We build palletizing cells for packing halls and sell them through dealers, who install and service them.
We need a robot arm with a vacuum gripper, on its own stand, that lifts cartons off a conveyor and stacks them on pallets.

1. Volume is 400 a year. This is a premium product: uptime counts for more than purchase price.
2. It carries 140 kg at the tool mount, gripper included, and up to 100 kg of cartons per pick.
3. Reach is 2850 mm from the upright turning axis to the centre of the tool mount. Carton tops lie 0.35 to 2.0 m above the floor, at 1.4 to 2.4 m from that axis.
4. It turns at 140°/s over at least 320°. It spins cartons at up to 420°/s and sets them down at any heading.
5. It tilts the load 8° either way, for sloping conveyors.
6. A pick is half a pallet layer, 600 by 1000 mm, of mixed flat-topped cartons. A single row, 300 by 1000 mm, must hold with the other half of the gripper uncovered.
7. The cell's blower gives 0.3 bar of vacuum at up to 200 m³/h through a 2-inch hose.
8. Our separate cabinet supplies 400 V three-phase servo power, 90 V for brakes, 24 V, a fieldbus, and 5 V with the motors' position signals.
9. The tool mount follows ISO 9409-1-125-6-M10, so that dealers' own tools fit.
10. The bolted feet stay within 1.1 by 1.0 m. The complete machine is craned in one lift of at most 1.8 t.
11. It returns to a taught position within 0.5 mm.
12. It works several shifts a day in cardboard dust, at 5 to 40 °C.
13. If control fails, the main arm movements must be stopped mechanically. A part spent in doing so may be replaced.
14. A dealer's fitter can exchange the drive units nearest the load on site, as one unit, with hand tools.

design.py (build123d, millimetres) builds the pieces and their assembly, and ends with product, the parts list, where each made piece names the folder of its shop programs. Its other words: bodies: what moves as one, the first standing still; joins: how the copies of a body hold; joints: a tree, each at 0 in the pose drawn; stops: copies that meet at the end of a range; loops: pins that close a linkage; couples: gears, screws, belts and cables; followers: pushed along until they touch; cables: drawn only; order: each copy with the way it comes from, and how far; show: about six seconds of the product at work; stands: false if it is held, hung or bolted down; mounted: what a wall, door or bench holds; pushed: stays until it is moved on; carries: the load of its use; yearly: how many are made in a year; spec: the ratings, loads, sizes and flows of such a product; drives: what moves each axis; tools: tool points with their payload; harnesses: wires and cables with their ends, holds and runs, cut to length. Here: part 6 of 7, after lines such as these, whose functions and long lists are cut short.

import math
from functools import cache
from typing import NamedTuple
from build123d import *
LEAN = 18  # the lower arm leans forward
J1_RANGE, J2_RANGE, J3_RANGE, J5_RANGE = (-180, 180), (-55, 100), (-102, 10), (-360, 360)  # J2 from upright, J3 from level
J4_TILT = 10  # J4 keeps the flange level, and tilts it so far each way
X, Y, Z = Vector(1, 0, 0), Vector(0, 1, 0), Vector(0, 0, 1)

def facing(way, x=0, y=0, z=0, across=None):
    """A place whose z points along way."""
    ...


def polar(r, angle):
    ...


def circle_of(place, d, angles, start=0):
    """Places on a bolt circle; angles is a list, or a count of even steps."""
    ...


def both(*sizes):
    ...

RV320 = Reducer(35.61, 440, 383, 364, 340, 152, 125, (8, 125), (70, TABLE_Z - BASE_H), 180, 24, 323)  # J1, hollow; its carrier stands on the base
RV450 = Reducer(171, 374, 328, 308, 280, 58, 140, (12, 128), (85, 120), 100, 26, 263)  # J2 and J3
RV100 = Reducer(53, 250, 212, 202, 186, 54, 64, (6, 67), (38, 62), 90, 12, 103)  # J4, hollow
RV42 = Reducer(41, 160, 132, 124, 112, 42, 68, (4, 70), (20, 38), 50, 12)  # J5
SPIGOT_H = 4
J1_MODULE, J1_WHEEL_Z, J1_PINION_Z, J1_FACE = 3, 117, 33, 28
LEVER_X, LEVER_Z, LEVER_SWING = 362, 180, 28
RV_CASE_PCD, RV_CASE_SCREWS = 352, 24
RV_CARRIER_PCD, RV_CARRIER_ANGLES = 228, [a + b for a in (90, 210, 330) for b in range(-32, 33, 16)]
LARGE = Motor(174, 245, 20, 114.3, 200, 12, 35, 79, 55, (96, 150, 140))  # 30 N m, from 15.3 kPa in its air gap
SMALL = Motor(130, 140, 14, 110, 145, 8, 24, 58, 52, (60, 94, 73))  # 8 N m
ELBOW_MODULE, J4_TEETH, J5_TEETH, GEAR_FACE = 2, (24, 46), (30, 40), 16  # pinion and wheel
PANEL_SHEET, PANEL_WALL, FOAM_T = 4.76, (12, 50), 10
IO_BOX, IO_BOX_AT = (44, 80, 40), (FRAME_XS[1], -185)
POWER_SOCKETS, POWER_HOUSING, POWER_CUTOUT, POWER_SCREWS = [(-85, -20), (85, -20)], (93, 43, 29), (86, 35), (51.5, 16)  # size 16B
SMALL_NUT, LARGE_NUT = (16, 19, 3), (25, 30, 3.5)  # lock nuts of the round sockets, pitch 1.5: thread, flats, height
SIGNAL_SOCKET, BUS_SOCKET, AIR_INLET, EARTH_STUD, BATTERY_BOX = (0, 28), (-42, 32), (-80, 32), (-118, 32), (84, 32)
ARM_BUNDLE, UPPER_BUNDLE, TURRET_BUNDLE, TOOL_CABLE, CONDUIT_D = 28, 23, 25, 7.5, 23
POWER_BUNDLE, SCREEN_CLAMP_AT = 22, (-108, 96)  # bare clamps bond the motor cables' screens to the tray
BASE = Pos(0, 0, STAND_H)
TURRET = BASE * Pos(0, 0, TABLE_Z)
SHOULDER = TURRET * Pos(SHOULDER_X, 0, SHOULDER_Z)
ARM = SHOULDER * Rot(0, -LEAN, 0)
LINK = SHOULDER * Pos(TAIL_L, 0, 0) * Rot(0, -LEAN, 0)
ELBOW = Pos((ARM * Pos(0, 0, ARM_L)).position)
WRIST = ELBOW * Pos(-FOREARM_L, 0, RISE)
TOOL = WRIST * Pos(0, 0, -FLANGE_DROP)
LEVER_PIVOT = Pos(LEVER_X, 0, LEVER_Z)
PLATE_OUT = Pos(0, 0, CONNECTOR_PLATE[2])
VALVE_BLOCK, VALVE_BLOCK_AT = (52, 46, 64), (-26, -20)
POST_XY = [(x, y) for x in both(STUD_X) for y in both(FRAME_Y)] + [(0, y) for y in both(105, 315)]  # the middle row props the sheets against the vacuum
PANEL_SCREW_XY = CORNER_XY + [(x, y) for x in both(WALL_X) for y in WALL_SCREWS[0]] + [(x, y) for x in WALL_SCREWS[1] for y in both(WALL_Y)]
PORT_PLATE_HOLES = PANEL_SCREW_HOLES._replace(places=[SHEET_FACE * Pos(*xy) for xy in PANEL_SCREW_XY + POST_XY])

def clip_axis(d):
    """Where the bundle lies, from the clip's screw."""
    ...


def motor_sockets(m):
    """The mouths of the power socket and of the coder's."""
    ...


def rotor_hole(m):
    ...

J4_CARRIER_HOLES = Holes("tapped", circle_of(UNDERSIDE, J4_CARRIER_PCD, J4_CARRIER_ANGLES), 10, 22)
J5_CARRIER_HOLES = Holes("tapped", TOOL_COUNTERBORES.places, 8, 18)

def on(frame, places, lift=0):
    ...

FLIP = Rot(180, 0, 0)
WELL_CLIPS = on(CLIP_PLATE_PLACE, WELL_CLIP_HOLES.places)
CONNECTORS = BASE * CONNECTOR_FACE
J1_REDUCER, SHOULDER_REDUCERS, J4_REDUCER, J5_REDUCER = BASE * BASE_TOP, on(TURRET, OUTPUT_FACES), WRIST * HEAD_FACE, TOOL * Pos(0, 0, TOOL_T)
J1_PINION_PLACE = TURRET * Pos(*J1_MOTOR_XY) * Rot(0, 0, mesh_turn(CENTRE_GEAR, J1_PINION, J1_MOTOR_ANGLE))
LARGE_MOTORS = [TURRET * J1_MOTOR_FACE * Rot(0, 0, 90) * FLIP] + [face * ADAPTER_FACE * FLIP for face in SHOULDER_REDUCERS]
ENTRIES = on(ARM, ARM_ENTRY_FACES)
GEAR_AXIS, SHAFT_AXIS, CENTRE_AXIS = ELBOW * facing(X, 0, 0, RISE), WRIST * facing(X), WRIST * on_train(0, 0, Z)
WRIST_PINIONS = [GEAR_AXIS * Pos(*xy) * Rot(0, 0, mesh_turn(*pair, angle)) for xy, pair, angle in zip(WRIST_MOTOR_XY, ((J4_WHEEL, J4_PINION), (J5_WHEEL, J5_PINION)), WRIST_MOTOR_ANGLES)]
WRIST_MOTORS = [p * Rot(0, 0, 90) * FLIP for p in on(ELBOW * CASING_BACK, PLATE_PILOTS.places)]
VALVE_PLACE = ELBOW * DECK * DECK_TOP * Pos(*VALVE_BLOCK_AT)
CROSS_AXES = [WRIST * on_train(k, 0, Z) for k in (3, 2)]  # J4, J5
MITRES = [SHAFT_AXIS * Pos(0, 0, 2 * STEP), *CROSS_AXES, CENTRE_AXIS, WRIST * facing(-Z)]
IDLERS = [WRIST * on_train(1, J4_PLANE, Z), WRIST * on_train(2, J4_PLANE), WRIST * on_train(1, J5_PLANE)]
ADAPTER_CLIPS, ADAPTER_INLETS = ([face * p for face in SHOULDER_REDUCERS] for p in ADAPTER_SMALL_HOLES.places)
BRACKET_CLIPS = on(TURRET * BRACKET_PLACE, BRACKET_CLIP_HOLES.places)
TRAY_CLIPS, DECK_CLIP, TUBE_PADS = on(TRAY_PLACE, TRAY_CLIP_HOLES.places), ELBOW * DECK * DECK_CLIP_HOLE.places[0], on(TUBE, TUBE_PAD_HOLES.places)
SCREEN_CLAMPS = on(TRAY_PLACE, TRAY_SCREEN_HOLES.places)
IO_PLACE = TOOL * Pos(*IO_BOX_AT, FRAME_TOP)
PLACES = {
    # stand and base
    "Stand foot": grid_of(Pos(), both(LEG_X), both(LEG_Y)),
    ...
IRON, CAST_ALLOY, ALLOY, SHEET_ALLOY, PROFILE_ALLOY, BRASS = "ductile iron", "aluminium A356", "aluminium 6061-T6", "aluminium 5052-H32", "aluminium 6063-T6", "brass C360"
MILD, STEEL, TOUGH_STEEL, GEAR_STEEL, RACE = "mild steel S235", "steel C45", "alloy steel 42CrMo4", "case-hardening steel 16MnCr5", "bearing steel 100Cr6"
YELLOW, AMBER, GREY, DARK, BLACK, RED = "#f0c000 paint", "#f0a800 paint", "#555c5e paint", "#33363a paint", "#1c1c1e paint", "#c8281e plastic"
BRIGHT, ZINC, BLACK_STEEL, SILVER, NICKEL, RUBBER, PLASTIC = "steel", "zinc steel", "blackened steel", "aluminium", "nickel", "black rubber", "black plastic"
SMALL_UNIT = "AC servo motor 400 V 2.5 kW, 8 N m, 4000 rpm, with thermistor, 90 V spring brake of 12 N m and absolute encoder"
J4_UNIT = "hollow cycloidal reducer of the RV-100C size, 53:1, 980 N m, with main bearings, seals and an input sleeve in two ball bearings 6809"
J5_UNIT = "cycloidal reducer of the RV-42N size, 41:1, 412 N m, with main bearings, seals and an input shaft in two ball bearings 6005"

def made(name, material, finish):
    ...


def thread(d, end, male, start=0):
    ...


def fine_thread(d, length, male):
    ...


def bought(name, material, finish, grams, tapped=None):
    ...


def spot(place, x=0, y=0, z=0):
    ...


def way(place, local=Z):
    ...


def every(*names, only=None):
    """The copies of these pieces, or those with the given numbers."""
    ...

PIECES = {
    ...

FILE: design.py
    "Eye bearing outer ring": bought("taper roller bearing 30207, 35 x 72 x 18.25", RACE, BRIGHT, 120),
    "Eye seal": bought("rotary shaft seal 45 x 72 x 8, type A, NBR", "rubber NBR", RUBBER, 40),
    "Elbow shaft": made("Elbow shaft", TOUGH_STEEL, BRIGHT),
    "Elbow bearing inner ring": bought("taper roller bearing 30211, 55 x 100 x 22.75", RACE, BRIGHT, 460),
    "Elbow bearing outer ring": bought("taper roller bearing 30211, 55 x 100 x 22.75", RACE, BRIGHT, 250),
    "Elbow seal": bought("rotary shaft seal 65 x 100 x 10, type A, NBR", "rubber NBR", RUBBER, 80),
    "Elbow shim": bought("shim ring 80 x 100 x 0.5, steel, DIN 988", STEEL, BRIGHT, 11),
    "Elbow cap": made("Elbow cap", STEEL, BLACK),
    "Elbow cap screw": {"bought": "ISO10642 M8x20", "finish": BLACK_STEEL},
    "Cable entry": bought("split cable entry with strain relief, for 23 mm", "PA6", PLASTIC, 70),
    "Cable entry screw": {"bought": "ISO4762 M6x20", "finish": BLACK_STEEL},
    # elbow casing and forearm
    "Elbow casing": made("Elbow casing", IRON, YELLOW),
    "Fixture hole plug": {"bought": "ISO4026 M8x10"},
    "Casing screw": {"bought": "ISO4762 M8x8", "finish": ZINC},
    "Motor plate": made("Motor plate", ALLOY, YELLOW),
    "Motor plate dowel": {"bought": "ISO2338 6x16"},
    "Wrist motor case": bought(SMALL_UNIT, ALLOY, BLACK, 2300),
    "Wrist motor stator": bought(SMALL_UNIT, "copper", "copper", 2400),
    "Wrist motor rotor": bought(SMALL_UNIT, STEEL, BRIGHT, 2300, rotor_hole(SMALL)),
    "Wrist motor bearing": bought(SMALL_UNIT, RACE, BRIGHT, 90),
    "Wrist motor brake": bought(SMALL_UNIT, STEEL, BLACK_STEEL, 1400),
    "Wrist motor encoder": bought(SMALL_UNIT, "PC", "green plastic", 180),
    "Wrist motor cap": bought(SMALL_UNIT, "PA6-GF30", RED, 160),
    "Wrist motor O-ring": bought("O-ring 116 x 3, NBR", "rubber NBR", RUBBER, 3),
    "Long motor screw": {"bought": "ISO4762 M8x50", "finish": BLACK_STEEL},
    "Short motor screw": {"bought": "ISO4762 M8x30", "finish": BLACK_STEEL},
    "J4 pinion": made("J4 pinion", TOUGH_STEEL, BRIGHT),
    "J5 pinion": made("J5 pinion", TOUGH_STEEL, BRIGHT),
    "Wrist pinion washer": bought("washer ISO 7094 M8, 28 x 3", STEEL, ZINC, 13),
    "Wrist pinion screw": {"bought": "ISO4762 M8x20 with thread lock", "finish": ZINC},
    "J4 wheel": made("J4 wheel", TOUGH_STEEL, BRIGHT),
    "J5 wheel": made("J5 wheel", TOUGH_STEEL, BRIGHT),
    "Drive shaft": made("Drive shaft", TOUGH_STEEL, BRIGHT),
    "Drive pipe": made("Drive pipe", TOUGH_STEEL, BRIGHT),
    "Steady bush": bought("oil-filled sintered bronze bush ISO 2795, 15 x 19 x 25", "sintered bronze", "bronze", 18),
    "Steady housing": made("Steady housing", ALLOY, SILVER),
    "Steady circlip": bought("bore circlip DIN 472 52 x 2", "spring steel", BLACK_STEEL, 8) | {"flexible": True},
    "Shaft coupling": made("Shaft coupling", TOUGH_STEEL, BRIGHT),
    "Pipe coupling": made("Pipe coupling", TOUGH_STEEL, BRIGHT),
    "Shaft circlip": bought("shaft circlip DIN 471 15 x 1", "spring steel", BLACK_STEEL, 1) | {"flexible": True},
    "Pipe circlip": bought("shaft circlip DIN 471 28 x 1.5", "spring steel", BLACK_STEEL, 3) | {"flexible": True},
    "Pipe bearing inner ring": bought("sealed ball bearing 60/28 C3, 28 x 52 x 12", RACE, BRIGHT, 45),
    "Pipe bearing outer ring": bought("sealed ball bearing 60/28 C3, 28 x 52 x 12", RACE, BRIGHT, 50),
    "Pipe seal": bought("rotary shaft seal 28 x 52 x 7, type A, NBR", "rubber NBR", RUBBER, 20),
    "Shaft needle bearing": bought("drawn cup needle bearing HK1512", RACE, BRIGHT, 11),
    "Deck plate": made("Deck plate", MILD, DARK),
    "Deck screw": {"bought": "ISO4762 M8x16", "finish": BLACK_STEEL},
    "Eye bolt": bought("lifting eye bolt M8 x 17", STEEL, ZINC, 50) | {"threads": [thread(8, -17, True)]},
    "Post stud": {"bought": "ROD M8x35"},
    "Hose post": made("Hose post", STEEL, BLACK_STEEL),
    "Valve block": bought("valve block 24 V with fieldbus, 8 inputs and 8 outputs", "PA6-GF30", "#1f4f8f plastic", 350),
    "Valve block screw": {"bought": "ISO4762 M4x60", "finish": BLACK_STEEL},
    "Forearm": made("Forearm", CAST_ALLOY, YELLOW),
    "Forearm screw": {"bought": "ISO4762 M10x35", "finish": BLACK_STEEL},
    "Forearm washer": {"bought": "ISO7089 M10", "finish": BLACK_STEEL},
    "Forearm dowel": {"bought": "ISO2338 8x20"},
    # wrist
    "Wrist body": made("Wrist body", CAST_ALLOY, YELLOW),
    "Wrist bolt": {"bought": "ISO4762 M16x65", "finish": BLACK_STEEL},
    "Wrist washer": bought("washer ISO 7092 M16, 17 x 28 x 2.5, 300 HV", STEEL, BLACK_STEEL, 8),
    "Quill": made("Quill", STEEL, BRIGHT),
    "J4 stub": made("J4 stub", TOUGH_STEEL, BRIGHT),
    "J5 stub": made("J5 stub", GEAR_STEEL, BRIGHT),
    "Stub bearing inner ring": bought("sealed ball bearing 6902, 15 x 28 x 7", RACE, BRIGHT, 8),
    "Stub bearing outer ring": bought("sealed ball bearing 6902, 15 x 28 x 7", RACE, BRIGHT, 8),
    "Stub circlip": bought("bore circlip DIN 472 28 x 1.2", "spring steel", BLACK_STEEL, 2) | {"flexible": True},
    "Nose needle bearing": bought("drawn cup needle bearing BK1512, closed end", RACE, BRIGHT, 13),
    "Mitre gear": bought("hardened and ground mitre bevel gear, module 2.5, 22 teeth, 17 mm bore with keyway", GEAR_STEEL, BRIGHT, 220),
    "Pipe mitre gear": bought("hardened and ground mitre bevel gear, module 2.5, 22 teeth, 28 mm bore with keyway", GEAR_STEEL, BRIGHT, 150),
    "Mitre shim": bought("shim ring 17 x 24 x 0.5, steel, DIN 988", STEEL, BRIGHT, 1),
    "Pipe shim": bought("shim ring 28 x 40 x 0.5, steel, DIN 988", STEEL, BRIGHT, 2),
    "J4 cross shaft": made("J4 cross shaft", TOUGH_STEEL, BRIGHT),
    "J5 cross shaft": made("J5 cross shaft", TOUGH_STEEL, BRIGHT),
    "Cross bearing inner ring": bought("ball bearing 6206 C3, 30 x 62 x 16", RACE, BRIGHT, 100),
    "Cross bearing outer ring": bought("ball bearing 6206 C3, 30 x 62 x 16", RACE, BRIGHT, 100),
    "Cross circlip": bought("bore circlip DIN 472 62 x 2", "spring steel", BLACK_STEEL, 11) | {"flexible": True},
    "Centre shaft": made("Centre shaft", GEAR_STEEL, BRIGHT),
    "Wrist gear": made("Wrist gear", TOUGH_STEEL, BRIGHT),
    "Gear circlip": bought("shaft circlip DIN 471 20 x 1.2", "spring steel", BLACK_STEEL, 1) | {"flexible": True},
    "Sleeve gear": made("Sleeve gear", TOUGH_STEEL, BRIGHT),
    "Sleeve snap ring": bought("shaft snap ring SW 40 x 1.5", "spring steel", BLACK_STEEL, 3) | {"flexible": True},
    "Idler gear": made("Idler gear", TOUGH_STEEL, BRIGHT),
    "Idler bearing inner ring": bought("ball bearing 6004 C3, 20 x 42 x 12", RACE, BRIGHT, 32),
    "Idler bearing outer ring": bought("ball bearing 6004 C3, 20 x 42 x 12", RACE, BRIGHT, 36),
    "Idler pin": made("Idler pin", TOUGH_STEEL, BRIGHT),
    "Idler O-ring": bought("O-ring 13.5 x 1.5, NBR", "rubber NBR", RUBBER, 0.1),
    "Gear spacer": made("Gear spacer", STEEL, BRIGHT),
    "Idler circlip": bought("shaft circlip DIN 471 20 x 1.2", "spring steel", BLACK_STEEL, 1) | {"flexible": True},
    "Centre circlip": bought("bore circlip DIN 472 32 x 1.2", "spring steel", BLACK_STEEL, 2) | {"flexible": True},
    "Centre washer": bought("washer ISO 7093 M6, 18 x 1.6", STEEL, ZINC, 3),
    "Centre screw": {"bought": "ISO4762 M6x12", "finish": BLACK_STEEL},
    "Shaft key": bought("parallel key DIN 6885 5 x 5 x 16", STEEL, BRIGHT, 3),
    "Gear key": bought("parallel key DIN 6885 6 x 6 x 12", STEEL, BRIGHT, 3),
    "Pipe key": bought("parallel key DIN 6885 8 x 5 x 16", STEEL, BRIGHT, 4),
    "Train gasket": made("Train gasket", "rubber NBR", RUBBER),
    "Train cover": made("Train cover", SHEET_ALLOY, YELLOW),
    "Train cover dowel": {"bought": "ISO2338 6x16"},
    "Train cover screw": {"bought": "ISO4762 M6x16", "finish": BLACK_STEEL},
    "Hump cover": made("Hump cover", MILD, BLACK),
    "Hump cover screw": {"bought": "ISO4762 M5x10", "finish": BLACK_STEEL},
    "Tool socket": bought("M12 panel socket, 8 pins", BRASS, NICKEL, 20) | fine_thread(SMALL_NUT[0], 8, True),
    "J4 reducer case": bought(J4_UNIT, STEEL, BLACK_STEEL, 5200),
    "J4 reducer carrier": bought(J4_UNIT, STEEL, BLACK_STEEL, 11500, J4_CARRIER_HOLES),
    "J4 main bearing": bought(J4_UNIT, RACE, BRIGHT, 400),
    "J4 output seal": bought(J4_UNIT, "rubber NBR", RUBBER, 25),
    "J4 case O-ring": bought(J4_UNIT, "rubber NBR", RUBBER, 2),
    "J4 carrier O-ring": bought(J4_UNIT, "rubber NBR", RUBBER, 3),
    "J4 input sleeve": bought(J4_UNIT, STEEL, BRIGHT, 700),
    "J4 input bearing inner ring": bought(J4_UNIT, RACE, BRIGHT, 20),
    "J4 input bearing outer ring": bought(J4_UNIT, RACE, BRIGHT, 20),
    "Centre needle bearing": bought("drawn cup needle bearing HK2016", RACE, BRIGHT, 19),
    "J4 carrier screw": {"bought": "ISO4762 M10x40", "finish": BLACK_STEEL},
    "J4 carrier washer": {"bought": "ISO7089 M10", "finish": BLACK_STEEL},
    "J4 case screw": {"bought": "ISO4762 M8x40", "finish": BLACK_STEEL},
    "Pitch housing": made("Pitch housing", CAST_ALLOY, BLACK),
    "Side plate": made("Side plate", CAST_ALLOY, SILVER),
    "Shaft bearing inner ring": bought("ball bearing 6002 C3, 15 x 32 x 9", RACE, BRIGHT, 14),
    "Shaft bearing outer ring": bought("ball bearing 6002 C3, 15 x 32 x 9", RACE, BRIGHT, 16),
    "Cover gasket": made("Cover gasket", "rubber NBR", RUBBER),
    "Wrist cover": made("Wrist cover", ALLOY, YELLOW),
    "Wrist cover screw": {"bought": "ISO4762 M6x30", "finish": BLACK_STEEL},
    "J5 reducer case": bought(J5_UNIT, STEEL, BLACK_STEEL, 1800),
    "J5 reducer carrier": bought(J5_UNIT, STEEL, BLACK_STEEL, 3900, J5_CARRIER_HOLES),
    "J5 main bearing": bought(J5_UNIT, RACE, BRIGHT, 180),
    "J5 output seal": bought(J5_UNIT, "rubber NBR", RUBBER, 12),
    "J5 case O-ring": bought(J5_UNIT, "rubber NBR", RUBBER, 2),
    "J5 input shaft": bought(J5_UNIT, STEEL, BRIGHT, 300),
    "J5 input bearing inner ring": bought(J5_UNIT, RACE, BRIGHT, 38),
    "J5 input bearing outer ring": bought(J5_UNIT, RACE, BRIGHT, 42),
    "J5 input circlip": bought(J5_UNIT, "spring steel", BLACK_STEEL, 6) | {"flexible": True},
    "J5 case screw": {"bought": "ISO4762 M6x30", "finish": BLACK_STEEL},
    "Tool flange": made("Tool flange", STEEL, BLACK_STEEL),
    "Tool flange screw": {"bought": "ISO4762 M8x25", "finish": BLACK_STEEL},
    # grease fittings and clips
    "Grease nipple": bought("grease nipple M6, DIN 71412 A", STEEL, ZINC, 3) | {"threads": [thread(6, -5.5, True)]},
    "Grease plug": {"bought": "ISO4026 M10x10", "finish": BLACK_STEEL},
    "Drain plug": {"bought": "ISO4026 M16x16", "finish": BLACK_STEEL},
    "Arm harness clip": bought("P-clip 28 mm, rubber-lined steel, M6", STEEL, ZINC, 25),
    "Upper harness clip": bought("P-clip 23 mm, rubber-lined steel, M6", STEEL, ZINC, 22),
    "Turret harness clip": bought("P-clip 25 mm, rubber-lined steel, M6", STEEL, ZINC, 22),
    "Screen clamp": bought("EMC screen clamp 22 mm, bare tinned steel, M6", STEEL, ZINC, 20),
    "Conduit clip": bought("P-clip 23 mm, rubber-lined steel, M6", STEEL, ZINC, 22),
    "Tool cable clip": bought("P-clip 8 mm, rubber-lined steel, M6", STEEL, ZINC, 10),
    "Hose clip": bought("P-clip 55 mm, rubber-lined steel, M6", STEEL, ZINC, 50),
    "Conduit fitting": bought("conduit coupling with cable strain relief", "PA6", PLASTIC, 120),
    "Clip screw": {"bought": "ISO4762 M6x10", "finish": ZINC},
    "Conduit clip screw": {"bought": "ISO4762 M6x8", "finish": BLACK_STEEL},
    # gripper
    "Tool dowel": {"bought": "ISO2338 10x24"},
    "Tool adapter": made("Tool adapter", ALLOY, "black anodised aluminium"),
    "Hub plate": made("Hub plate", MILD, AMBER),
    "Hub dowel": {"bought": "ISO2338 8x20"},
    "Hub screw": {"bought": "ISO4762 M10x25", "finish": ZINC},
    "Gripper screw": {"bought": "ISO4762 M10x25", "finish": ZINC},
    "Cross bar": made("Cross bar", MILD, AMBER),
    "Hub bar": made("Hub bar", MILD, AMBER),
    "Long bar": made("Long bar", MILD, AMBER),
    "Hanger": made("Hanger", ALLOY, SILVER),
    "Hanger screw": {"bought": "ISO4762 M8x90", "finish": ZINC},
    "Panel top": made("Panel top", SHEET_ALLOY, SILVER),
    "Panel post": made("Panel post", ALLOY, SILVER),
    "Long wall": made("Long wall", PROFILE_ALLOY, SILVER),
    "Short wall": made("Short wall", PROFILE_ALLOY, SILVER),
    "Corner post": made("Corner post", "acetal (POM)", PLASTIC),
    "Panel gasket": made("Panel gasket", "rubber NBR", RUBBER),
    "Port plate": made("Port plate", SHEET_ALLOY, SILVER),
    "Panel screw": {"bought": "ISO10642 M4x16", "finish": ZINC},
    "Foam pad": made("Foam pad", "foam", RUBBER),
    "Port gasket": made("Port gasket", "rubber NBR", RUBBER),
    "Duct gasket": made("Duct gasket", "rubber NBR", RUBBER),
    "Manifold": made("Manifold", MILD, BLACK),
    "Manifold cap": made("Manifold cap", MILD, BLACK),
    "Duct": made("Duct", MILD, BLACK),
    "Duct flange": made("Duct flange", MILD, BLACK),
    "Inlet": made("Inlet", MILD, BLACK),
    "Duct screw": {"bought": "ISO4762 M4x10", "finish": ZINC},
    "Release valve": bought("vacuum release valve, normally closed, solenoid 24 V 8 W, 30 mm port", ALLOY, SILVER, 520),
    "Release valve screw": {"bought": "ISO4762 M4x10", "finish": ZINC},
    "Vacuum switch": bought("vacuum switch 24 V PNP, M5 with sealing ring", BRASS, NICKEL, 30) | {"threads": [thread(5, -PANEL_SHEET, True)]},
    "Junction box": bought("sensor and actuator box, four M8 ports, 24 V", "PA6-GF30", PLASTIC, 160),
    "Junction box screw": {"bought": "ISO4762 M3x8", "finish": BLACK_STEEL},
}


# ================================================================ what moves as one
def motor_frame(size, k):
    return every(*[f"{size} motor {part}" for part in ("case", "stator", "brake", "encoder", "cap")], only=[k]) + every(f"{size} motor bearing", only=[2 * k - 1, 2 * k])


def reducer_ring(axis, k=1):
    return every(f"{axis} reducer case", f"{axis} output seal", f"{axis} case O-ring", only=[k]) + every(f"{axis} main bearing", only=[2 * k - 1, 2 * k])


def carrier(axis, k=1):
    return every(f"{axis} reducer carrier", f"{axis} carrier O-ring", only=[k])


def share(k, count):
    """The numbers of the k-th set of so many copies."""
    return range(count * (k - 1) + 1, count * k + 1)


def eye_set(k):
    return [f"Eye circlip-{k}"] + every("Eye bearing outer ring", "Eye seal", only=[2 * k - 1, 2 * k])


def mitre(k):
    return every("Mitre shim", "Shaft key", "Mitre gear", only=[k])


GRIPPER = list(PLACES)[list(PLACES).index("Tool dowel"):]
BODIES = {
    "stand": ["Stand top-1"],
    "turret": every("Turret", "Table screw", "Cable tube seal", "Centre gear bearing outer ring", "Large motor O-ring", "Large motor screw", "Motor adapter", "Adapter screw",
                    "Stop pin", "Stop sleeve", "Buffer block", "Buffer block screw", "Harness bracket", "Bracket screw", "Hose mast", "Mast screw")
    + reducer_ring("J1") + reducer_ring("Shoulder", 1) + reducer_ring("Shoulder", 2) + [copy for k in (1, 2, 3) for copy in motor_frame("Large", k)]
    + every("Grease nipple", only=[1, 7, 8]) + every("Lifting eye", only=[3, 4]) + every("Arm harness clip", "Turret harness clip", only=[2, 3]) + every("Hose clip", only=[4, 5])
    + every("Clip screw", only=[3, 4, 11, 12, 13, 14]),
    "stop lever": ["Stop lever-1"],
    "J1 centre gear": every("J1 input sleeve", "J1 input bearing inner ring", "Centre gear", "Centre gear screw", "Centre gear bearing inner ring"),
    "J1 rotor": every("Large motor rotor", "J1 pinion", "Pinion washer", "Pinion screw", only=[1]),
    "J2 rotor": ["Large motor rotor-2", "Shoulder input gear-1", "Input gear screw-1"],
    "J3 rotor": ["Large motor rotor-3", "Shoulder input gear-2", "Input gear screw-2"],
    "lower arm": every("Lower arm", "Elbow bearing outer ring", "Elbow seal", "Elbow shim", "Elbow cap", "Elbow cap screw", "Cable entry", "Cable entry screw")
    + every("Shoulder carrier screw", only=share(1, len(RV_CARRIER_ANGLES))) + carrier("Shoulder", 1) + every("Buffer") + every("Grease plug", only=[1, 5, 6]) + ["Hose clip-1", "Clip screw-8"],
    "crank": ["Crank-1", "Grease nipple-5", "Grease plug-2"] + carrier("Shoulder", 2) + every("Shoulder carrier screw", only=share(2, len(RV_CARRIER_ANGLES))) + eye_set(1),
    "rear link": every("Rear link", "Link pin", "Pin spacer", "Preload spacer", "Pin screw", "Eye bearing inner ring"),
    "forearm": every("Elbow casing", "Elbow shaft", "Elbow bearing inner ring", "Fixture hole plug", "Casing screw", "Motor plate", "Motor plate dowel", "Wrist motor O-ring", "Long motor screw", "Short motor screw",
                     "Pipe bearing outer ring", "Pipe seal", "Steady housing", "Steady circlip", "Deck plate", "Deck screw", "Eye bolt", "Post stud", "Hose post", "Valve block", "Valve block screw", "Forearm", "Forearm screw",
                     "Wrist body", "Wrist bolt", "Quill", "Nose needle bearing", "Cross bearing outer ring", "Cross circlip", "Idler pin", "Train gasket", "Train cover", "Train cover screw",
                     "Hump cover", "Hump cover screw", "Tool socket", "J4 reducer carrier", "J4 carrier O-ring", "J4 carrier screw", "Upper harness clip", "Tool cable clip", "Conduit fitting",
                     "Forearm washer", "Forearm dowel", "Wrist washer", "J4 carrier washer", "Idler O-ring", "Train cover dowel", "J4 input bearing outer ring")
    + eye_set(2) + motor_frame("Wrist", 1) + motor_frame("Wrist", 2) + every("Idler bearing inner ring", only=[1, 3]) + every("Hose clip", only=[2, 3])
    + every("Clip screw", only=[5, 6, 7, 9, 10]) + every("Small lock nut", "Drain plug", only=[2, 3]) + every("Grease nipple", only=[2, 3, 6])
    + ["Grease plug-3", "Gear spacer-1", "Idler circlip-1", "Shaft bearing outer ring-2"],
    "J4 rotor": ["Wrist motor rotor-1", "J4 pinion-1", "Wrist pinion washer-1", "Wrist pinion screw-1"],
    "J4 pipe": every("Drive pipe", "J4 wheel", "Pipe mitre gear", "Pipe key", "Pipe bearing inner ring", "Shaft needle bearing", "Steady bush",
                     "J4 stub", "Pipe coupling", "Pipe circlip", "Pipe shim", "Stub bearing outer ring", "Stub circlip"),
    "J4 cross shaft": ["J4 cross shaft-1", *mitre(2), "Wrist gear-1", "Gear key-1", "Gear circlip-1"] + every("Cross bearing inner ring", only=[1, 2]),
    "J4 first idler": every("Idler gear", "Idler bearing outer ring", only=[2]),
    "J4 second idler": every("Idler gear", "Idler bearing outer ring", only=[1]),
    "J4 input": every("J4 input sleeve", "J4 input bearing inner ring", "Sleeve gear", "Sleeve snap ring", "Centre needle bearing"),
    "wrist": every("Pitch housing", "J4 case screw", "Side plate", "Centre circlip", "Cover gasket", "Wrist cover", "Wrist cover screw", "J5 case screw") + reducer_ring("J4") + reducer_ring("J5") + ["Shaft bearing outer ring-1", "Grease nipple-4", "Grease plug-4", "Conduit clip-1", "Conduit clip screw-1"],
    "J5 rotor": ["Wrist motor rotor-2", "J5 pinion-1", "Wrist pinion washer-2", "Wrist pinion screw-2"],
    "J5 shaft": every("Drive shaft", "J5 wheel", "J5 stub", "Shaft coupling", "Shaft circlip", "Stub bearing inner ring") + [*mitre(1), "Shaft key-6", "Shaft bearing inner ring-2"],
    "J5 cross shaft": ["J5 cross shaft-1", *mitre(3), "Wrist gear-2", "Gear key-2", "Gear circlip-2", "Gear spacer-2", "Idler bearing inner ring-2"] + every("Cross bearing inner ring", only=[3, 4]),
    "J5 idler": every("Idler gear", "Idler bearing outer ring", only=[3]),
    "J5 centre shaft": ["Centre shaft-1", *mitre(4), "Wrist gear-3", "Gear key-3", "Gear circlip-3", "Shaft bearing inner ring-1", "Centre washer-1", "Centre screw-1"],
    "J5 input": every("J5 input shaft", "J5 input bearing inner ring") + mitre(5),
    "gripper": every("Tool flange", "J5 reducer carrier", "J5 input bearing outer ring", "J5 input circlip", "Tool flange screw", *GRIPPER) + every("Hose cuff", "Hose clamp", only=[2]),
}


def hinge(name, parent, body, place, local=Z, **more):
    return {"name": name, "type": "hinge", "on": parent, "moves": body, "at": spot(place), "axis": way(place, local), **more}


# The ranges are each axis's own. The controller also keeps J2 + J3 within FOLD_RANGE, where the wrist reaches 2850 mm, J4 within J4_TILT of level,
# and the gripper off floor, stand and forearm. Just behind its limits the lever stops J1, and buffers stop J2, J3 and the parallelogram.
JOINTS = [
    hinge("J1", "stand", "turret", TURRET, range=J1_RANGE),
    hinge("J2", "turret", "lower arm", SHOULDER, -Y, range=[angle - LEAN for angle in J2_RANGE]),
    hinge("J3", "turret", "crank", SHOULDER, Y, range=J3_RANGE),
    hinge("elbow", "lower arm", "forearm", ELBOW, Y),
    hinge("crank pin", "crank", "rear link", LINK, Y),
    hinge("J4", "forearm", "wrist", WRIST, -Y, range=[J3_RANGE[0] - J4_TILT, J3_RANGE[1] + J4_TILT]),
    hinge("J5", "wrist", "gripper", TOOL, range=J5_RANGE),
    hinge("stop lever", "stand", "stop lever", BASE * LEVER_PIVOT, range=both(LEVER_SWING)),
    *[hinge(body, parent, body, place) for body, parent, place in (
        ("J1 centre gear", "turret", TURRET), ("J1 rotor", "turret", J1_PINION_PLACE), ("J2 rotor", "turret", SHOULDER_REDUCERS[0]), ("J3 rotor", "turret", SHOULDER_REDUCERS[1]),
        ("J4 input", "wrist", CENTRE_AXIS), ("J4 second idler", "forearm", IDLERS[0]), ("J4 first idler", "forearm", IDLERS[1]), ("J4 cross shaft", "forearm", CROSS_AXES[0]),
        ("J4 pipe", "forearm", SHAFT_AXIS), ("J4 rotor", "forearm", WRIST_PINIONS[0]),
        ("J5 input", "wrist", J5_REDUCER), ("J5 centre shaft", "forearm", CENTRE_AXIS), ("J5 idler", "forearm", IDLERS[2]),
        ("J5 cross shaft", "forearm", CROSS_AXES[1]), ("J5 shaft", "forearm", SHAFT_AXIS), ("J5 rotor", "forearm", WRIST_PINIONS[1]))],
]


def train(joint, *stages):
    """From a joint back to its motor: the body, its turns for one of the body before, and the two copies that mesh. The first stage is the reducer."""
    drives = [joint] + [stage[0] for stage in stages]
    return [{"follows": body, "drive": drive, "ratio": ratio, "between": pair, "unit": drive == joint} for drive, (body, ratio, *pair) in zip(drives, stages)]


COUPLES = [
    *train("J1", ("J1 centre gear", -RV320.ratio, "J1 input sleeve-1", "J1 reducer carrier-1"), ("J1 rotor", -J1_WHEEL_Z / J1_PINION_Z, "J1 pinion-1", "Centre gear-1")),
    *train("J2", ("J2 rotor", RV450.ratio, "Shoulder input gear-1", "Shoulder reducer carrier-1")),
    *train("J3", ("J3 rotor", RV450.ratio, "Shoulder input gear-2", "Shoulder reducer carrier-2")),
    *train("J4", ("J4 input", RV100.ratio, "J4 input sleeve-1", "J4 reducer carrier-1"), ("J4 second idler", 1 / RV100.ratio - 1, "Idler gear-1", "Sleeve gear-1"),  # the case turns, and takes one turn off
           ("J4 first idler", -1, "Idler gear-2", "Idler gear-1"), ("J4 cross shaft", -1, "Wrist gear-1", "Idler gear-2"),
           ("J4 pipe", -1, "Pipe mitre gear-1", "Mitre gear-2"), ("J4 rotor", -J4_TEETH[1] / J4_TEETH[0], "J4 pinion-1", "J4 wheel-1")),
    *train("J5", ("J5 input", RV42.ratio, "J5 input shaft-1", "J5 reducer carrier-1"), ("J5 centre shaft", 1, "Mitre gear-4", "Mitre gear-5"), ("J5 idler", -1, "Idler gear-3", "Wrist gear-3"),
           ("J5 cross shaft", -1, "Wrist gear-2", "Idler gear-3"), ("J5 shaft", -1, "Mitre gear-1", "Mitre gear-3"), ("J5 rotor", -J5_TEETH[1] / J5_TEETH[0], "J5 pinion-1", "J5 wheel-1")),
]


def joined(how, host, *copies):
    return [[copy, host, how] for copy in copies]


# Blackened screws are class 12.9, zinc-plated ones 8.8, all with thread locker. The reducers' faces are degreased, and hold twice the peak torque or more by friction:
# 26 kN m at J2 and J3, where an emergency stop asks 22. The wrist's bolts are drawn to 95 kN, 250 MPa under their washers, which keeps that joint shut to 8.1 kN m; that stop asks 6.8
# Flange sealant closes motor plate, side plate, elbow caps and the ends of the panels' walls and posts
JOINS = [
    # MAG fillet welds on the stand, the tray, the gripper's frame and the manifold
    *[join for k in (1, 2, 3, 4) for join in joined("weld", f"Stand leg-{k}", f"Stand foot-{k}", "Stand top-1", *every("Long rail", only=[1, 2] if k % 2 else [3, 4]), *every("Short rail", only=[1, 2] if k < 3 else [3, 4]))],
    *joined("weld", "Cable well-1", "Stand top-1", "Well floor-1"),
    *joined("weld", "Well floor-1", "Clip plate-1"),
    *joined("weld", "Connector plate-1", "Cable tray-1"),
    *joined("weld", "Hub plate-1", *every("Hub bar")),
    *[join for bar in every("Cross bar") for join in joined("weld", bar, *every("Hub bar", "Long bar"))],
    *joined("weld", "Manifold-1", *every("Manifold cap", "Duct", "Inlet")),
    *[[f"Duct flange-{k}", f"Duct-{k}", "weld"] for k in (1, 2)],
    *[[f"Foam pad-{k}", f"Port plate-{k}", "glue"] for k in (1, 2)],
    *joined("glue", "Drive pipe-1", "Pipe coupling-1"),  # retaining compound keeps each coupling on the long spline; it slides on the stub's
    *joined("glue", "Drive shaft-1", "Shaft coupling-1"),
    # gears and the motor plate are warmed to 120 C, and slide on to their shoulders; seals, grommet and small dowels are drawn without their oversize
    *joined("press", "Base-1", "Cable tube-1"),
    *joined("press", "Cable tube-1", *every("Cable bush")),
    *joined("press", "Connector plate-1", "Battery grommet-1"),
    *joined("press", "Centre gear-1", "Centre gear bearing inner ring-1"),
    *joined("press", "Turret-1", "Stop pin-1", "Cable tube seal-1"),
    *joined("press", "Stop pin-1", "Stop sleeve-1"),

    *joined("press", "Lower arm-1", *every("Elbow bearing outer ring", "Elbow seal")),
    *joined("press", "Crank-1", *eye_set(1)[1:]),
    *joined("press", "Elbow casing-1", *eye_set(2)[1:], "Elbow shaft-1", "Pipe bearing outer ring-3", "Pipe seal-1", "Forearm dowel-1", *every("Motor plate dowel")),
    *joined("press", "Forearm-1", "Forearm dowel-2"),
    *joined("press", "Elbow shaft-1", *every("Elbow bearing inner ring")),
    *[join for k in (1, 2) for join in joined("press", f"Link pin-{k}", *every("Eye bearing inner ring", only=[2 * k - 1, 2 * k]))],
    *joined("press", "Motor plate-1", "Shaft bearing outer ring-2"),
    *joined("press", "Wrist motor rotor-1", "J4 pinion-1"),
    *joined("press", "Wrist motor rotor-2", "J5 pinion-1"),
    *joined("press", "Drive shaft-1", "J5 wheel-1", "Shaft bearing inner ring-2"),
    *joined("press", "J5 stub-1", "Mitre gear-1", "Stub bearing inner ring-1"),
    *joined("press", "Drive pipe-1", "J4 wheel-1", "Pipe bearing inner ring-3", "Shaft needle bearing-2", *every("Steady bush")),
    *joined("press", "Steady housing-1", "Elbow casing-1", "Pipe bearing outer ring-4"),
    *joined("press", "J4 stub-1", "Pipe mitre gear-1", "Pipe bearing inner ring-1", "Shaft needle bearing-1"),
    *joined("press", "Quill-1", *every("Pipe bearing outer ring", only=[1, 2])),
    *joined("press", "Wrist body-1", *every("Nose needle bearing", "Cross bearing outer ring", "Idler pin", "Train cover dowel")),
    *joined("press", "J4 cross shaft-1", "Mitre gear-2", "Wrist gear-1", *every("Cross bearing inner ring", only=[1, 2])),
    *joined("press", "J5 cross shaft-1", "Mitre gear-3", "Wrist gear-2", "Idler bearing inner ring-2", *every("Cross bearing inner ring", only=[3, 4])),
    *joined("press", "Idler pin-1", *every("Idler bearing inner ring", only=[1, 3])),
    *[[f"Idler bearing outer ring-{k}", f"Idler gear-{k}", "press"] for k in (1, 2, 3)],  # with retaining compound as well
    *joined("press", "J4 input sleeve-1", "Sleeve gear-1", "Centre needle bearing-1"),
    *joined("press", "Centre shaft-1", "Mitre gear-4", "Wrist gear-3", "Shaft bearing inner ring-1"),
    *joined("press", "Side plate-1", "Shaft bearing outer ring-1"),
    *joined("press", "J5 input shaft-1", "Mitre gear-5"),
    *joined("press", "Tool flange-1", "Tool dowel-1"),
    *joined("press", "Tool adapter-1", *every("Hub dowel")),
    *joined("clamp", "Hose clip-3", "Conduit fitting-1"),
    *joined("clamp", "Hose cuff-1", "Hose coupler-1", "Hose clamp-1"),
    *joined("clamp", "Hose cuff-2", "Inlet-1", "Hose clamp-2"),
]


# ================================================================ order of assembly
def put(copies, side=None, travel=60):
    step = {"put": [copies] if isinstance(copies, str) else copies}
    return step | {"from": list(side), "travel": travel} if side else step


def led(copies, *moves):
    """The way out of its place, in straight moves."""
    return put(copies) | {"path": [list(move) for move in moves]}


def in_turn(copies, side, travel=60):
    return [put(copy, side, travel) for copy in copies]


def driven(name, travel=60, only=None, local=Z):
    """Screws and the like come along their own axes: a step for each direction."""
    sides = {}
    for copy in every(name, only=only):
        sides.setdefault(tuple(way(PLACES[name][int(copy.rpartition("-")[2]) - 1], local)), []).append(copy)
    return [put(copies, side, travel) for side, copies in sides.items()]


def group(name, *steps):
    return {"group": name, "steps": list(steps)}


def bearing(name, k=1):
    return [f"{name} bearing inner ring-{k}", f"{name} bearing outer ring-{k}"]


def motor(size, k):
    return motor_frame(size, k) + [f"{size} motor rotor-{k}"]


def shoulder_drive(k, side):
    return [*driven("Shoulder carrier screw", 170, share(k, len(RV_CARRIER_ANGLES))), put(f"Motor adapter-{k}", side), *driven("Adapter screw", 100, share(k, RV_CASE_SCREWS)),
            group(f"J{k + 1} motor", put(motor("Large", k + 1)), put([f"Large motor O-ring-{k + 1}", f"Shoulder input gear-{k}"], -side, 90), put(f"Input gear screw-{k}", -side, 90)),
            put(f"@J{k + 1} motor", side, 150), *driven("Large motor screw", 60, share(k + 1, 4))]


def eye_bearings(k):
    return [put(f"Eye circlip-{k}", Y), *in_turn([bearing("Eye", 2 * k - 1), f"Eye seal-{2 * k - 1}", f"Pin spacer-{k}"], -Y), *in_turn([f"Preload spacer-{k}", bearing("Eye", 2 * k), f"Eye seal-{2 * k}"], Y)]


def mitre_set(k, side, travel):
    shim, key, gear = mitre(k)
    return [put(shim, side, travel), led(key, 8 * Vector(way(MITRES[k - 1], X)), travel * side), put(gear, side, travel)]


def cross_shaft(k):
    name = f"J{k + 3} cross shaft"
    return [group(name, put(f"{name}-1"), put(bearing("Cross", 2 * k - 1), -Y), put(bearing("Cross", 2 * k), Y, 70), *mitre_set(k + 1, -Y, 60)),
            put(f"@{name}", Y, 200), put(f"Cross circlip-{k}", Y)]


def idler(k):
    return [group(f"idler {k}", put(f"Idler gear-{k}"), put(bearing("Idler", k), -Y)), put(f"@idler {k}", Y)]


def wrist_motor(k):
    return [group(f"J{k + 3} motor", put(motor("Wrist", k)), put([f"Wrist motor O-ring-{k}", f"J{k + 3} pinion-1"], -X, 70), *in_turn(every("Wrist pinion washer", "Wrist pinion screw", only=[k]), -X)),
            put(f"@J{k + 3} motor", X, 80)]


def panel(k):
    screws = share(k, len(PORT_PLATE_HOLES.places) + len(PANEL_SCREW_XY))
    return group(f"panel {k}", put(f"Port plate-{k}"), put([f"Panel gasket-{2 * k - 1}", *every("Panel post", only=share(k, len(POST_XY)))], Z), put(every("Corner post", only=share(k, 4)), Z),
                 put(every("Long wall", "Short wall", only=share(k, 2)), Z), *driven("Panel screw", 30, screws[:-len(PANEL_SCREW_XY)]),
                 *in_turn([f"Panel gasket-{2 * k}", f"Panel top-{k}"], Z), *driven("Panel screw", 30, screws[-len(PANEL_SCREW_XY):]), put(f"Foam pad-{k}", -Z),
                 put(every("Port gasket", "Duct gasket", only=[k]), Z), put([f"Release valve-{k}", f"Vacuum switch-{k}"], Z), *driven("Release valve screw", 30, share(k, 4)))


ORDER = [
    put("Stand top-1"), put(every("Stand leg"), -Z), put(every("Long rail", "Short rail", only=[2, 4]), -Z, 700), put(every("Long rail", "Short rail", only=[1, 3]), -Z, 300),
    group("cable well", put("Well floor-1"), *in_turn(["Clip plate-1", "Cable well-1"], Z, 150)), put("@cable well", -Z, 900), put(every("Stand foot"), -Z),
    put(["Base-1", "Hose coupler-1"], Z), *driven("Base bolt", 80), *driven("Coupler screw"), group("cable tube", put("Cable tube-1"), *driven("Cable bush")), put("@cable tube", Z),
    *in_turn(["Stop lever-1", "Lever washer-1", "Lever screw-1", every("Lifting eye", only=[1, 2])], Z, 70),
    put(reducer_ring("J1") + carrier("J1") + ["J1 input sleeve-1"] + bearing("J1 input"), Z, 240), *driven("J1 carrier screw", 150),
    put("Centre gear-1", Z, 110), *driven("Centre gear screw", 80), put(bearing("Centre gear"), Z, 80),
    # two guide studs in the reducer's case lead the turret down over the bearing
    group("turret", put("Turret-1"), *in_turn(["Stop pin-1", "Stop sleeve-1"], -Z, 100), *driven("Lifting eye", 40, [3, 4])), put("@turret", Z, 240), *driven("Table screw", 120), put("Cable tube seal-1", Z),
    *driven("Buffer block", 30), *driven("Buffer block screw", 110), put("Harness bracket-1", Z), *driven("Bracket screw", 30),
    put(reducer_ring("Shoulder", 1) + carrier("Shoulder", 1), -Y, 110),
    group("lower arm", put("Lower arm-1"), *driven("Buffer", 30), *driven("Grease plug", 20, [1])), led("@lower arm", (SPIGOT_H + 2) * Y, 420 * Z), *shoulder_drive(1, -Y),
    put(reducer_ring("Shoulder", 2) + carrier("Shoulder", 2), Y, 110),
    group("crank", put("Crank-1"), *eye_bearings(1), *driven("Grease plug", 20, [2])), led("@crank", (SPIGOT_H + 2) * -Y, 420 * X + 260 * Z), *shoulder_drive(2, Y),
    group("casing", put("Elbow casing-1"), *eye_bearings(2), *driven("Fixture hole plug", 80), *driven("Casing screw"), *driven("Motor plate dowel"), put("Forearm dowel-1", -X)), put("@casing", Z, 200),
    put("Elbow shaft-1", Y, 200), *driven("Elbow seal", local=-Z), put(bearing("Elbow", 1), -Y), put(bearing("Elbow", 2), Y), *driven("Elbow shim"), *driven("Elbow cap"), *driven("Elbow cap screw"),
    put("Rear link-1", X, 130), put(every("Link pin"), Y, 110), *driven("Pin screw"),
    group("J1 motor", put(motor("Large", 1)), put(["Large motor O-ring-1", "J1 pinion-1"], -Z, 110), *in_turn(["Pinion washer-1", "Pinion screw-1"], -Z)), put("@J1 motor", Z, 120), *driven("Large motor screw", 60, range(1, 5)),
    put("Hose mast-1", Y), *driven("Mast screw"),
    group("drive pipe", put("Drive pipe-1"), put("Steady bush-1", -X, 200), put("Steady bush-2", X, 200), *in_turn(["Shaft needle bearing-2", "Pipe circlip-1", bearing("Pipe", 3)], X), put("Pipe key-2", Y)),
    put("@drive pipe", -X, 180), put("Pipe seal-1", -X, 1110), group("steady", put("Steady housing-1"), *in_turn([bearing("Pipe", 4), "Steady circlip-1"], -X)), put("@steady", -X, 1030), *in_turn(["J4 wheel-1", "Pipe circlip-2"], X, 70),
    group("drive shaft", put("Drive shaft-1"), put("Shaft circlip-2", X), put("Shaft key-6", Y), *in_turn(["J5 wheel-1", bearing("Shaft", 2)], X)), put("@drive shaft", X, 1200),
    put("Motor plate-1", X), *wrist_motor(1), *wrist_motor(2), *driven("Long motor screw"), *driven("Short motor screw"), *in_turn(["Shaft coupling-1", "Pipe coupling-1"], -X),
    put("Forearm-1", -X, 1030), *in_turn(every("Forearm washer"), -X), *[led(every("Forearm screw", only=half), -150 * X, 120 * side) for half, side in ((range(1, 9), -Z), (range(9, 17), Z))], put("Forearm dowel-2", -X),
    group("wrist unit", put("Wrist body-1"), put("Nose needle bearing-1", -X), put("Idler pin-1", Y, 70), *driven("Train cover dowel"),
          group("quill", put("Quill-1"), put(bearing("Pipe", 1), -X),
                group("J4 stub", put("J4 stub-1"), put("Shaft needle bearing-1", X), put("Pipe key-1", Y), *in_turn(["Pipe mitre gear-1", "Pipe shim-1"], X, 250)), put("@J4 stub", -X, 220), put(bearing("Pipe", 2), X),
                group("J5 stub", put("J5 stub-1"), *in_turn([bearing("Stub"), "Shaft circlip-1"], X, 260)), put("@J5 stub", -X, 260), put("Stub circlip-1", -X, 130), *mitre_set(1, -X, 90)),
          put("@quill", X, 390), *cross_shaft(1), *cross_shaft(2),
          group("pitch drive", put("Pitch housing-1"), put(reducer_ring("J4") + carrier("J4") + ["J4 input sleeve-1"] + bearing("J4 input", 1) + bearing("J4 input", 2), Y),
                *driven("J4 case screw"), put("Centre needle bearing-1", Y)),
          put("@pitch drive", -Y, 240), *driven("J4 carrier washer"), *driven("J4 carrier screw"),
          led("Gear key-1", 8 * Z, 50 * Y), put(["Sleeve gear-1", "Wrist gear-1"], Y), put(["Sleeve snap ring-1", "Gear circlip-1"], Y), *idler(1), *idler(2), put(every("Gear spacer"), Y), *idler(3),
          led("Gear key-2", 8 * Z, 50 * Y), put(["Idler circlip-1", "Wrist gear-2"], Y), put("Gear circlip-2", Y),
          group("centre shaft", put("Centre shaft-1"), put("Gear key-3", Z), *in_turn(["Wrist gear-3", "Gear circlip-3"], Y)), put("@centre shaft", Y, 310), *mitre_set(4, -Y, 150),
          *in_turn(["Idler O-ring-1", "Train gasket-1", "Train cover-1"], Y), *driven("Train cover screw"),
          group("side plate", put("Side plate-1"), *in_turn([bearing("Shaft", 1), "Centre circlip-1"], Y)),
          *in_turn(["@side plate", "Centre washer-1", "Centre screw-1", "Cover gasket-1", "Wrist cover-1"], -Y, 120), *driven("Wrist cover screw"),
          # the reducer's input shaft comes out with its bearings: it stands on the anvil for its gear and slides in between the planets, and bent pliers seat the circlip that hangs on it
          group("J5 reducer", put(reducer_ring("J5") + every("J5 reducer carrier")),
                group("J5 input", put(every("J5 input shaft", "J5 input circlip") + bearing("J5 input", 1) + bearing("J5 input", 2)), *mitre_set(5, Z, 60)), put("@J5 input", Z, 70)),
          put("@J5 reducer", -Z, 120), *driven("J5 case screw"),
          put("Tool flange-1", -Z), *driven("Tool flange screw"), *driven("Tool dowel")),
    put("@wrist unit", -X, 40), *[led(every(name, only=pair), -back * X, side) for name, back in (("Wrist washer", 2), ("Wrist bolt", 66)) for pair, side in (([1, 2], -50 * Y), ([3, 4], 50 * Y))],
    put("Deck plate-1", Z), put(every("Deck screw", "Eye bolt", "Post stud", "Valve block"), Z), put("Hose post-1", Z), *driven("Valve block screw", 80),
    *driven("Grease nipple", 20), *driven("Grease plug", 20, [3, 4, 5, 6]), *driven("Drain plug", 30),
    group("hump cover", put("Hump cover-1"), put(every("Tool socket"), Z), put(every("Small lock nut", only=[2, 3]), -Z)), put("@hump cover", Z), *driven("Hump cover screw"),
    # The harnesses are laid here, and their split entries and clips are closed round them. Their loops reach out of the base, so they are plugged and clipped to the tray before it slides in
    *driven("Cable entry"), *driven("Cable entry screw"), *driven("Arm harness clip", only=[2, 3, 4]), *driven("Turret harness clip", only=[2, 3, 4]), *driven("Upper harness clip"), *driven("Tool cable clip"),
    *driven("Hose clip"), put("Conduit fitting-1", Z, 90), *driven("Clip screw", 14, range(3, 17)),
    group("connector plate", put("Connector plate-1"), put("Cable tray-1", -X), *[put(every("Power socket", "Power insert", only=[k]), X) for k in (1, 2)],
          put(every("Battery box", "Signal socket", "Bus socket", "Air inlet"), X), *in_turn(every("Earth washer", "Earth screw"), X),
          put(["Large lock nut-1", "Small lock nut-1", "Small lock nut-4", "Battery grommet-1"], -X), *driven("Socket screw"), *driven("Board standoff"),
          put(every("Coder board", "Arm harness clip", "Turret harness clip", only=[1]) + every("Screen clamp"), Z), *driven("Board screw"), *driven("Clip screw", 30, [1, 2, 17, 18])),
    put("@connector plate", X, 250), *driven("Connector plate screw"), led("Well door-2", 6 * X, 290 * Z, 250 * X), led("Well door-1", 6 * X, -120 * Z, 250 * X), *driven("Door screw", 12),
    group("frame", put("Hub plate-1"), *in_turn([every("Hub bar"), every("Cross bar"), every("Long bar")], -Z), put("Junction box-1", Z), *driven("Junction box screw", 20),
          group("tool adapter", put("Tool adapter-1"), *driven("Hub dowel")), put("@tool adapter", Z), *driven("Hub screw")),
    put("@frame", -Z, 150), *driven("Gripper screw"), put(every("Hanger"), -Z), panel(1), put("@panel 1", -Z, 150), panel(2), put("@panel 2", -Z, 150), *driven("Hanger screw", 100),
    group("manifold", put("Manifold-1"), *driven("Manifold cap"), *driven("Inlet"), put(every("Duct"), -Z), put(every("Duct flange"), -Z)), led("@manifold", 72 * Z, 60 * Y, 130 * Z), *driven("Duct screw", 20),
    *driven("Conduit clip"), *driven("Conduit clip screw", 14), *driven("Hose cuff", 45), *driven("Hose clamp", 45),
]


# ================================================================ wiring
# Rails, all from the controller's cabinet through the connector plate:
#   400 V three-phase from one servo amplifier for each motor: J1 to J3 16 A over a cycle (peak 60 A), J4 and J5 6 A (peak 20 A); J2, J4 and J5 on Power socket-1, J1 and J3 on Power socket-2.
#     Breaker and overload trip are the cabinet's, and each motor's thermistor is read through its encoder. Each motor has its earth core, and the base its bond at Earth screw-1.
#     The earth core goes to the leading contact of the motor's plug, and the screen to the plug's shell; in the base the bared screens lie in the clamps on the earthed tray
#   90 V DC, 0.4 A for each brake, in its motor's cable; the cabinet's stop circuit opens the amplifiers' contactors and drops the brakes
#   5 V, 0.3 A for each encoder, with its serial pair: Signal socket-1, the coder board, a screened cable each; 6 V from the battery box, fused on the board, keeps their count.
#     Each screen has a pin, and the board takes them to the socket and, by its standoffs, to the earthed plate.
#     The cabinet holds 5 V at the board's planes by a sense pair; from there cores of 0.5 mm2 lose 0.12 V to the farthest encoder
#   24 V, 1 A and the fieldbus on Bus socket-1 to the valve block, which switches both release valves and reads both vacuum switches
#   air at 6 bar from Air inlet-1 to the valve block, as a spare service that this gripper doesn't use
#   vacuum from the cell's blower through Hose coupler-1 and the cream hose; to let go, the blower's own valve shuts and the release valves vent the panels
CODER_PINS = [("SD{}", "green", 0.02), ("NSD{}", "yellow", 0.02), ("+5V", "red 0.5 mm2", 0.3), ("GND", "black 0.5 mm2", 0.3), ("VBAT", "white", 0.001), ("SCREEN", "grey", 0)]
CODER_AXES = (2, 4, 5, 1, 3)  # their sockets on the board, from the near side
SIGNAL_PINS = [net.format(axis) for axis in sorted(CODER_AXES) for net, *_ in CODER_PINS[:2]] + ["+5V", "+5V", "GND", "GND", "SCREEN", "SCREEN", "+5V", "GND"]  # the last two sense
# Power inserts 3+PE+4 and 6+PE: earth lies on the leading contact, and the screen on the shell
MOTOR_PLUGS = {LARGE: ("M23 8", {"U": 1, "PE": "PE", "W": 3, "V": 4, "BK": "A", "BKC": "B"}), SMALL: ("M17 7", {"U": 1, "V": 2, "W": 3, "BK": 4, "BKC": 5, "PE": "PE"})}
BUS_PINS = [("SCREEN", "grey", 0), ("+24V", "red", 1), ("0V", "black", 1), ("CANH", "white", 0.05), ("CANL", "blue", 0.05)]  # M12 as in CiA 303-1
TOOL_PINS = [("+24V", "brown", 0.1), ("0V", "blue", 0.8), ("RELEASE1", "white", 0.35), ("RELEASE2", "green", 0.35), ("VACUUM1", "yellow", 0.01), ("VACUUM2", "grey", 0.01)]
MOTORS = dict(enumerate([("Large", k + 1, LARGE, place) for k, place in enumerate(LARGE_MOTORS)] + [("Wrist", k + 1, SMALL, place) for k, place in enumerate(WRIST_MOTORS)], 1))


def end(copy, by, place, **more):
    row = list(Vector(way(place)).cross(Vector(more["exit"])).normalized()) if "exit" in more else way(place, X)
    return {"on": copy, "by": by, "at": spot(place), "out": way(place), "row": row, **more}


def held(copy, place, local=Z):
    return {"by": copy, "after": copy, "at": spot(place), "along": way(place, local)}


def clipped(copy, place, d):
    return held(copy, place * clip_axis(d), Y)


def via(frame, *points):
    return [spot(frame, *point) for point in points]


def behind_plate(xy, depth):
    return CONNECTORS * PLATE_OUT * Pos(*xy, -depth) * FLIP


def motor_ends(axis, power_exit, coder_exit):
    """Angled plugs on motor and encoder, and the encoder cable's plug on the board."""
    size, k, m, place = MOTORS[axis]
    power, coder = on(place, motor_sockets(m))
    return {f"m{axis}": end(f"{size} motor case-{k}", MOTOR_PLUGS[m][0], power, exit=list(Vector(power_exit).normalized()), keyed=f"by the length of its lead, and a J{axis} label"),
            f"e{axis}": end(f"{size} motor cap-{k}", "M12 8", coder, exit=list(Vector(coder_exit).normalized()), keyed=f"by the length of its lead, and a J{axis} label"),
            f"b{axis}": {"board": "Coder board-1", "ref": f"J{axis}", "keyed": f"a J{axis} label"}}


def motor_cables(*axes):
    cables = []
    for n, axis in enumerate(axes):
        m = MOTORS[axis][2]
        mm2, d, amps = (4, 12.5, 16) if m == LARGE else (1.5, 9.5, 6)
        cores = [("U", "brown", amps), ("V", "black", amps), ("W", "grey", amps), ("PE", "green-yellow", 0), ("BK", "red 0.5 mm2", 0.4), ("BKC", "white 0.5 mm2", 0.4)]
        cables += [{"kind": f"6x{mm2} screened robot cable", "d": d, "from": "power", "to": f"m{axis}",
                    "cores": [[f"{net}{axis}", str(4 * n + pin if pin < 5 else 8 + 2 * n + pin), str(MOTOR_PLUGS[m][1][net]), *core] for pin, (net, *core) in enumerate(cores, 1)]
                    + [["MOTOR SCREEN", f"shell{1 + n // 2}", "shell", "grey 0.5 mm2", 0]]},
                   {"kind": "6x0.25 screened robot cable, twisted pairs", "d": 6.6, "from": f"b{axis}", "to": f"e{axis}",
                    "cores": [[net.format(axis), str(pin), str(pin), *core] for pin, (net, *core) in enumerate(CODER_PINS, 1)]}]
    return cables


def power_end(k):
    return end(f"Power socket-{k}", "heavy-duty 20", behind_plate(POWER_SOCKETS[k - 1], 10), drawn=f"Power insert-{k}", amps=40, keyed="by code pins, set differently in each socket")


def tool_cable(start, finish):
    return {"kind": "6x0.34 robot cable", "d": TOOL_CABLE, "from": start, "to": finish, "cores": [[net, str(pin), str(pin), *core] for pin, (net, *core) in enumerate(TOOL_PINS, 1)]}


def box_port(side, y):
    """M8 as in IEC 61076-2-104: every port has +24 V on pin 1, 0 V on pin 3 and its own signal on pin 4."""
    return end("Junction box-1", "M8 4", IO_PLACE * facing(X * side, side * IO_BOX[0] / 2, y, 22), keyed="by the length of its lead, and a label")


def j1_runs(side):
    """From the tray a bundle lies still in the stand's well, down to its clip on the axis. From there 1.27 m of it rises along the axis, and J1 twists that by 142 degrees a metre; the thickest cable bears 144."""
    down = via(BASE, (115, 45 * side, -40)) + via(Pos(), (150, 50 * side, 260), (145, 45 * side, 110), (80, 30 * side, 56), (18, 20 * side, 90))
    return [{"via": ["tray", 1170, *down, "foot"], "cover": "braid"},
            {"via": ["foot", 1270, *via(BASE, (0, 18 * side, -400), (0, 17 * side, 0), (-6, 16 * side, 330)), "bracket"], "cover": "braid"},
            {"via": ["bracket", 410, *via(TURRET, (-20, 45 * side, 194), (-45, 112 * side, 207), (-105, 215 * side, 215), (-158, 248 * side, 280)), "cheek"], "cover": "sleeve"}]


# the conduit lies round the flange in a loose coil, which tightens or opens by a turn with J5
COIL = [(*polar(168 - 38 * k / 12, 225 - 45 * k), max(-112 - 8 * k, -140) if k < 8 else -152) for k in range(13)]

HARNESSES = [
    {"name": "Connector plate", "after": "Board screw-4",
     "ends": {"signal": end("Signal socket-1", "solder", behind_plate(SIGNAL_SOCKET, 10),
                            pins={str(k): spot(p) for k, p in enumerate(circle_of(behind_plate(SIGNAL_SOCKET, 10), 15, len(SIGNAL_PINS)), 1)}),
              "board": {"board": "Coder board-1", "ref": "J6"}},
     "runs": [{"via": ["signal", 85, "board"], "cover": "twisted"}],
     "wires": [[net, f"signal.{pin}", f"board.{pin}", "AWG24 " + {"+5V": "red", "GND": "black"}.get(net, "yellow" if pin % 2 == 0 else "green"), 0.75 if net in ("+5V", "GND") else 0.02]
               for pin, net in enumerate(SIGNAL_PINS, 1)]},
    {"name": "Battery", "after": "Board screw-4",
     "ends": {"battery": end("Battery box-1", "lead", behind_plate(BATTERY_BOX, 0), pitch=2), "board": {"board": "Coder board-1", "ref": "J7"}},
     "runs": [["battery", 105, "board"]],
     "wires": [["BAT", "battery.1", "board.1", "AWG24 red", 0.005], ["GND", "battery.2", "board.2", "AWG24 black", 0.005]]},
    {"name": "Turret", "after": "Hump cover screw-4",
     "ends": {"power": power_end(2), **motor_ends(1, -X, -X), **motor_ends(3, Z, Z)},
     "holds": {"tray": clipped("Turret harness clip-1", TRAY_CLIPS[1], TURRET_BUNDLE), "cheek": clipped("Turret harness clip-2", ADAPTER_CLIPS[1], TURRET_BUNDLE),
               "bracket": clipped("Turret harness clip-3", BRACKET_CLIPS[1], TURRET_BUNDLE), "foot": clipped("Turret harness clip-4", WELL_CLIPS[1], TURRET_BUNDLE),
               "screen": clipped("Screen clamp-2", SCREEN_CLAMPS[1], POWER_BUNDLE)},
     "runs": [{"via": ["power", 101, "screen", 115, "tray"], "cover": "ties"}, ["b1", 130, "tray"], ["b3", 125, "tray"],
              *j1_runs(1),
              ["cheek", 365, *via(TURRET, (-160, 350, 500)), "m3"], ["cheek", 435, *via(TURRET, (-170, 370, 520)), "e3"],
              ["cheek", 430, *via(TURRET, (-90, 275, 470), (30, 300, 370)), "m1"], ["cheek", 435, *via(TURRET, (-90, 265, 490), (30, 270, 410)), "e1"]],
     "cables": motor_cables(1, 3)},
    {"name": "Arm", "after": "Hump cover screw-4",
     "ends": {"power": power_end(1), "air": end("Air inlet-1", "fitting", behind_plate(AIR_INLET, 12)), "field": end("Bus socket-1", "M12 5", behind_plate(BUS_SOCKET, 20)),
              **motor_ends(2, Z, Z), **motor_ends(4, (-1, 2, 0), Y), **motor_ends(5, -X, (-1, 1, 0)),
              "bus": end("Valve block-1", "M12 5", VALVE_PLACE * facing(Y, 12, VALVE_BLOCK[1] / 2, 34)), "pilot": end("Valve block-1", "fitting", VALVE_PLACE * facing(Y, 0, VALVE_BLOCK[1] / 2, 14))},
     "holds": {"tray": clipped("Arm harness clip-1", TRAY_CLIPS[0], ARM_BUNDLE), "cheek": clipped("Arm harness clip-2", ADAPTER_CLIPS[0], ARM_BUNDLE),
               "bracket": clipped("Arm harness clip-3", BRACKET_CLIPS[0], ARM_BUNDLE), "foot": clipped("Arm harness clip-4", WELL_CLIPS[0], ARM_BUNDLE),
               "screen": clipped("Screen clamp-1", SCREEN_CLAMPS[0], POWER_BUNDLE),
               "in": held("Cable entry-1", ENTRIES[0] * Pos(0, 0, 11)), "out": held("Cable entry-2", ENTRIES[1] * Pos(0, 0, 11)),
               "deck": clipped("Upper harness clip-1", DECK_CLIP, UPPER_BUNDLE), "fork": {"at": spot(ELBOW, 120, 68, 280), "along": [1, 0, 0]}},
     "runs": [{"via": ["power", 101, "screen", 115, "tray"], "cover": "ties"}, ["air", 225, "tray"], ["field", 215, "tray"], ["b2", 125, "tray"], ["b4", 130, "tray"], ["b5", 135, "tray"],
              *j1_runs(-1),
              ["cheek", 365, *via(TURRET, (-160, -350, 500)), "m2"], ["cheek", 435, *via(TURRET, (-170, -370, 520)), "e2"],
              {"via": ["cheek", 695, *via(SHOULDER, (110, -260, 200), (30, -280, 390), (-80, -220, 390)), "in"], "cover": "sleeve"},
              {"via": ["in", 480, *via(ARM, (5, -10, 460), (-10, 10, 640)), "out"], "cover": "braid"},
              {"via": ["out", 780, *via(ELBOW, (80, 230, -250), (45, 275, -20), (15, 260, 190)), "deck"], "cover": "sleeve"},
              ["deck", 115, "bus"], ["deck", 155, "pilot"], {"via": ["deck", 155, "fork"], "cover": "sleeve"},
              ["fork", 200, "m4"], ["fork", 265, "e4"], ["fork", 140, "m5"], ["fork", 220, *via(ELBOW, (240, 115, 262)), "e5"]],
     "cables": [*motor_cables(2, 4, 5), {"kind": "PU hose", "d": 8, "from": "air", "to": "pilot"},
                {"kind": "5x0.34 screened robot cable, twisted pairs", "d": 6.5, "from": "field", "to": "bus", "cores": [[net, str(pin), str(pin), *core] for pin, (net, *core) in enumerate(BUS_PINS, 1)]}]},
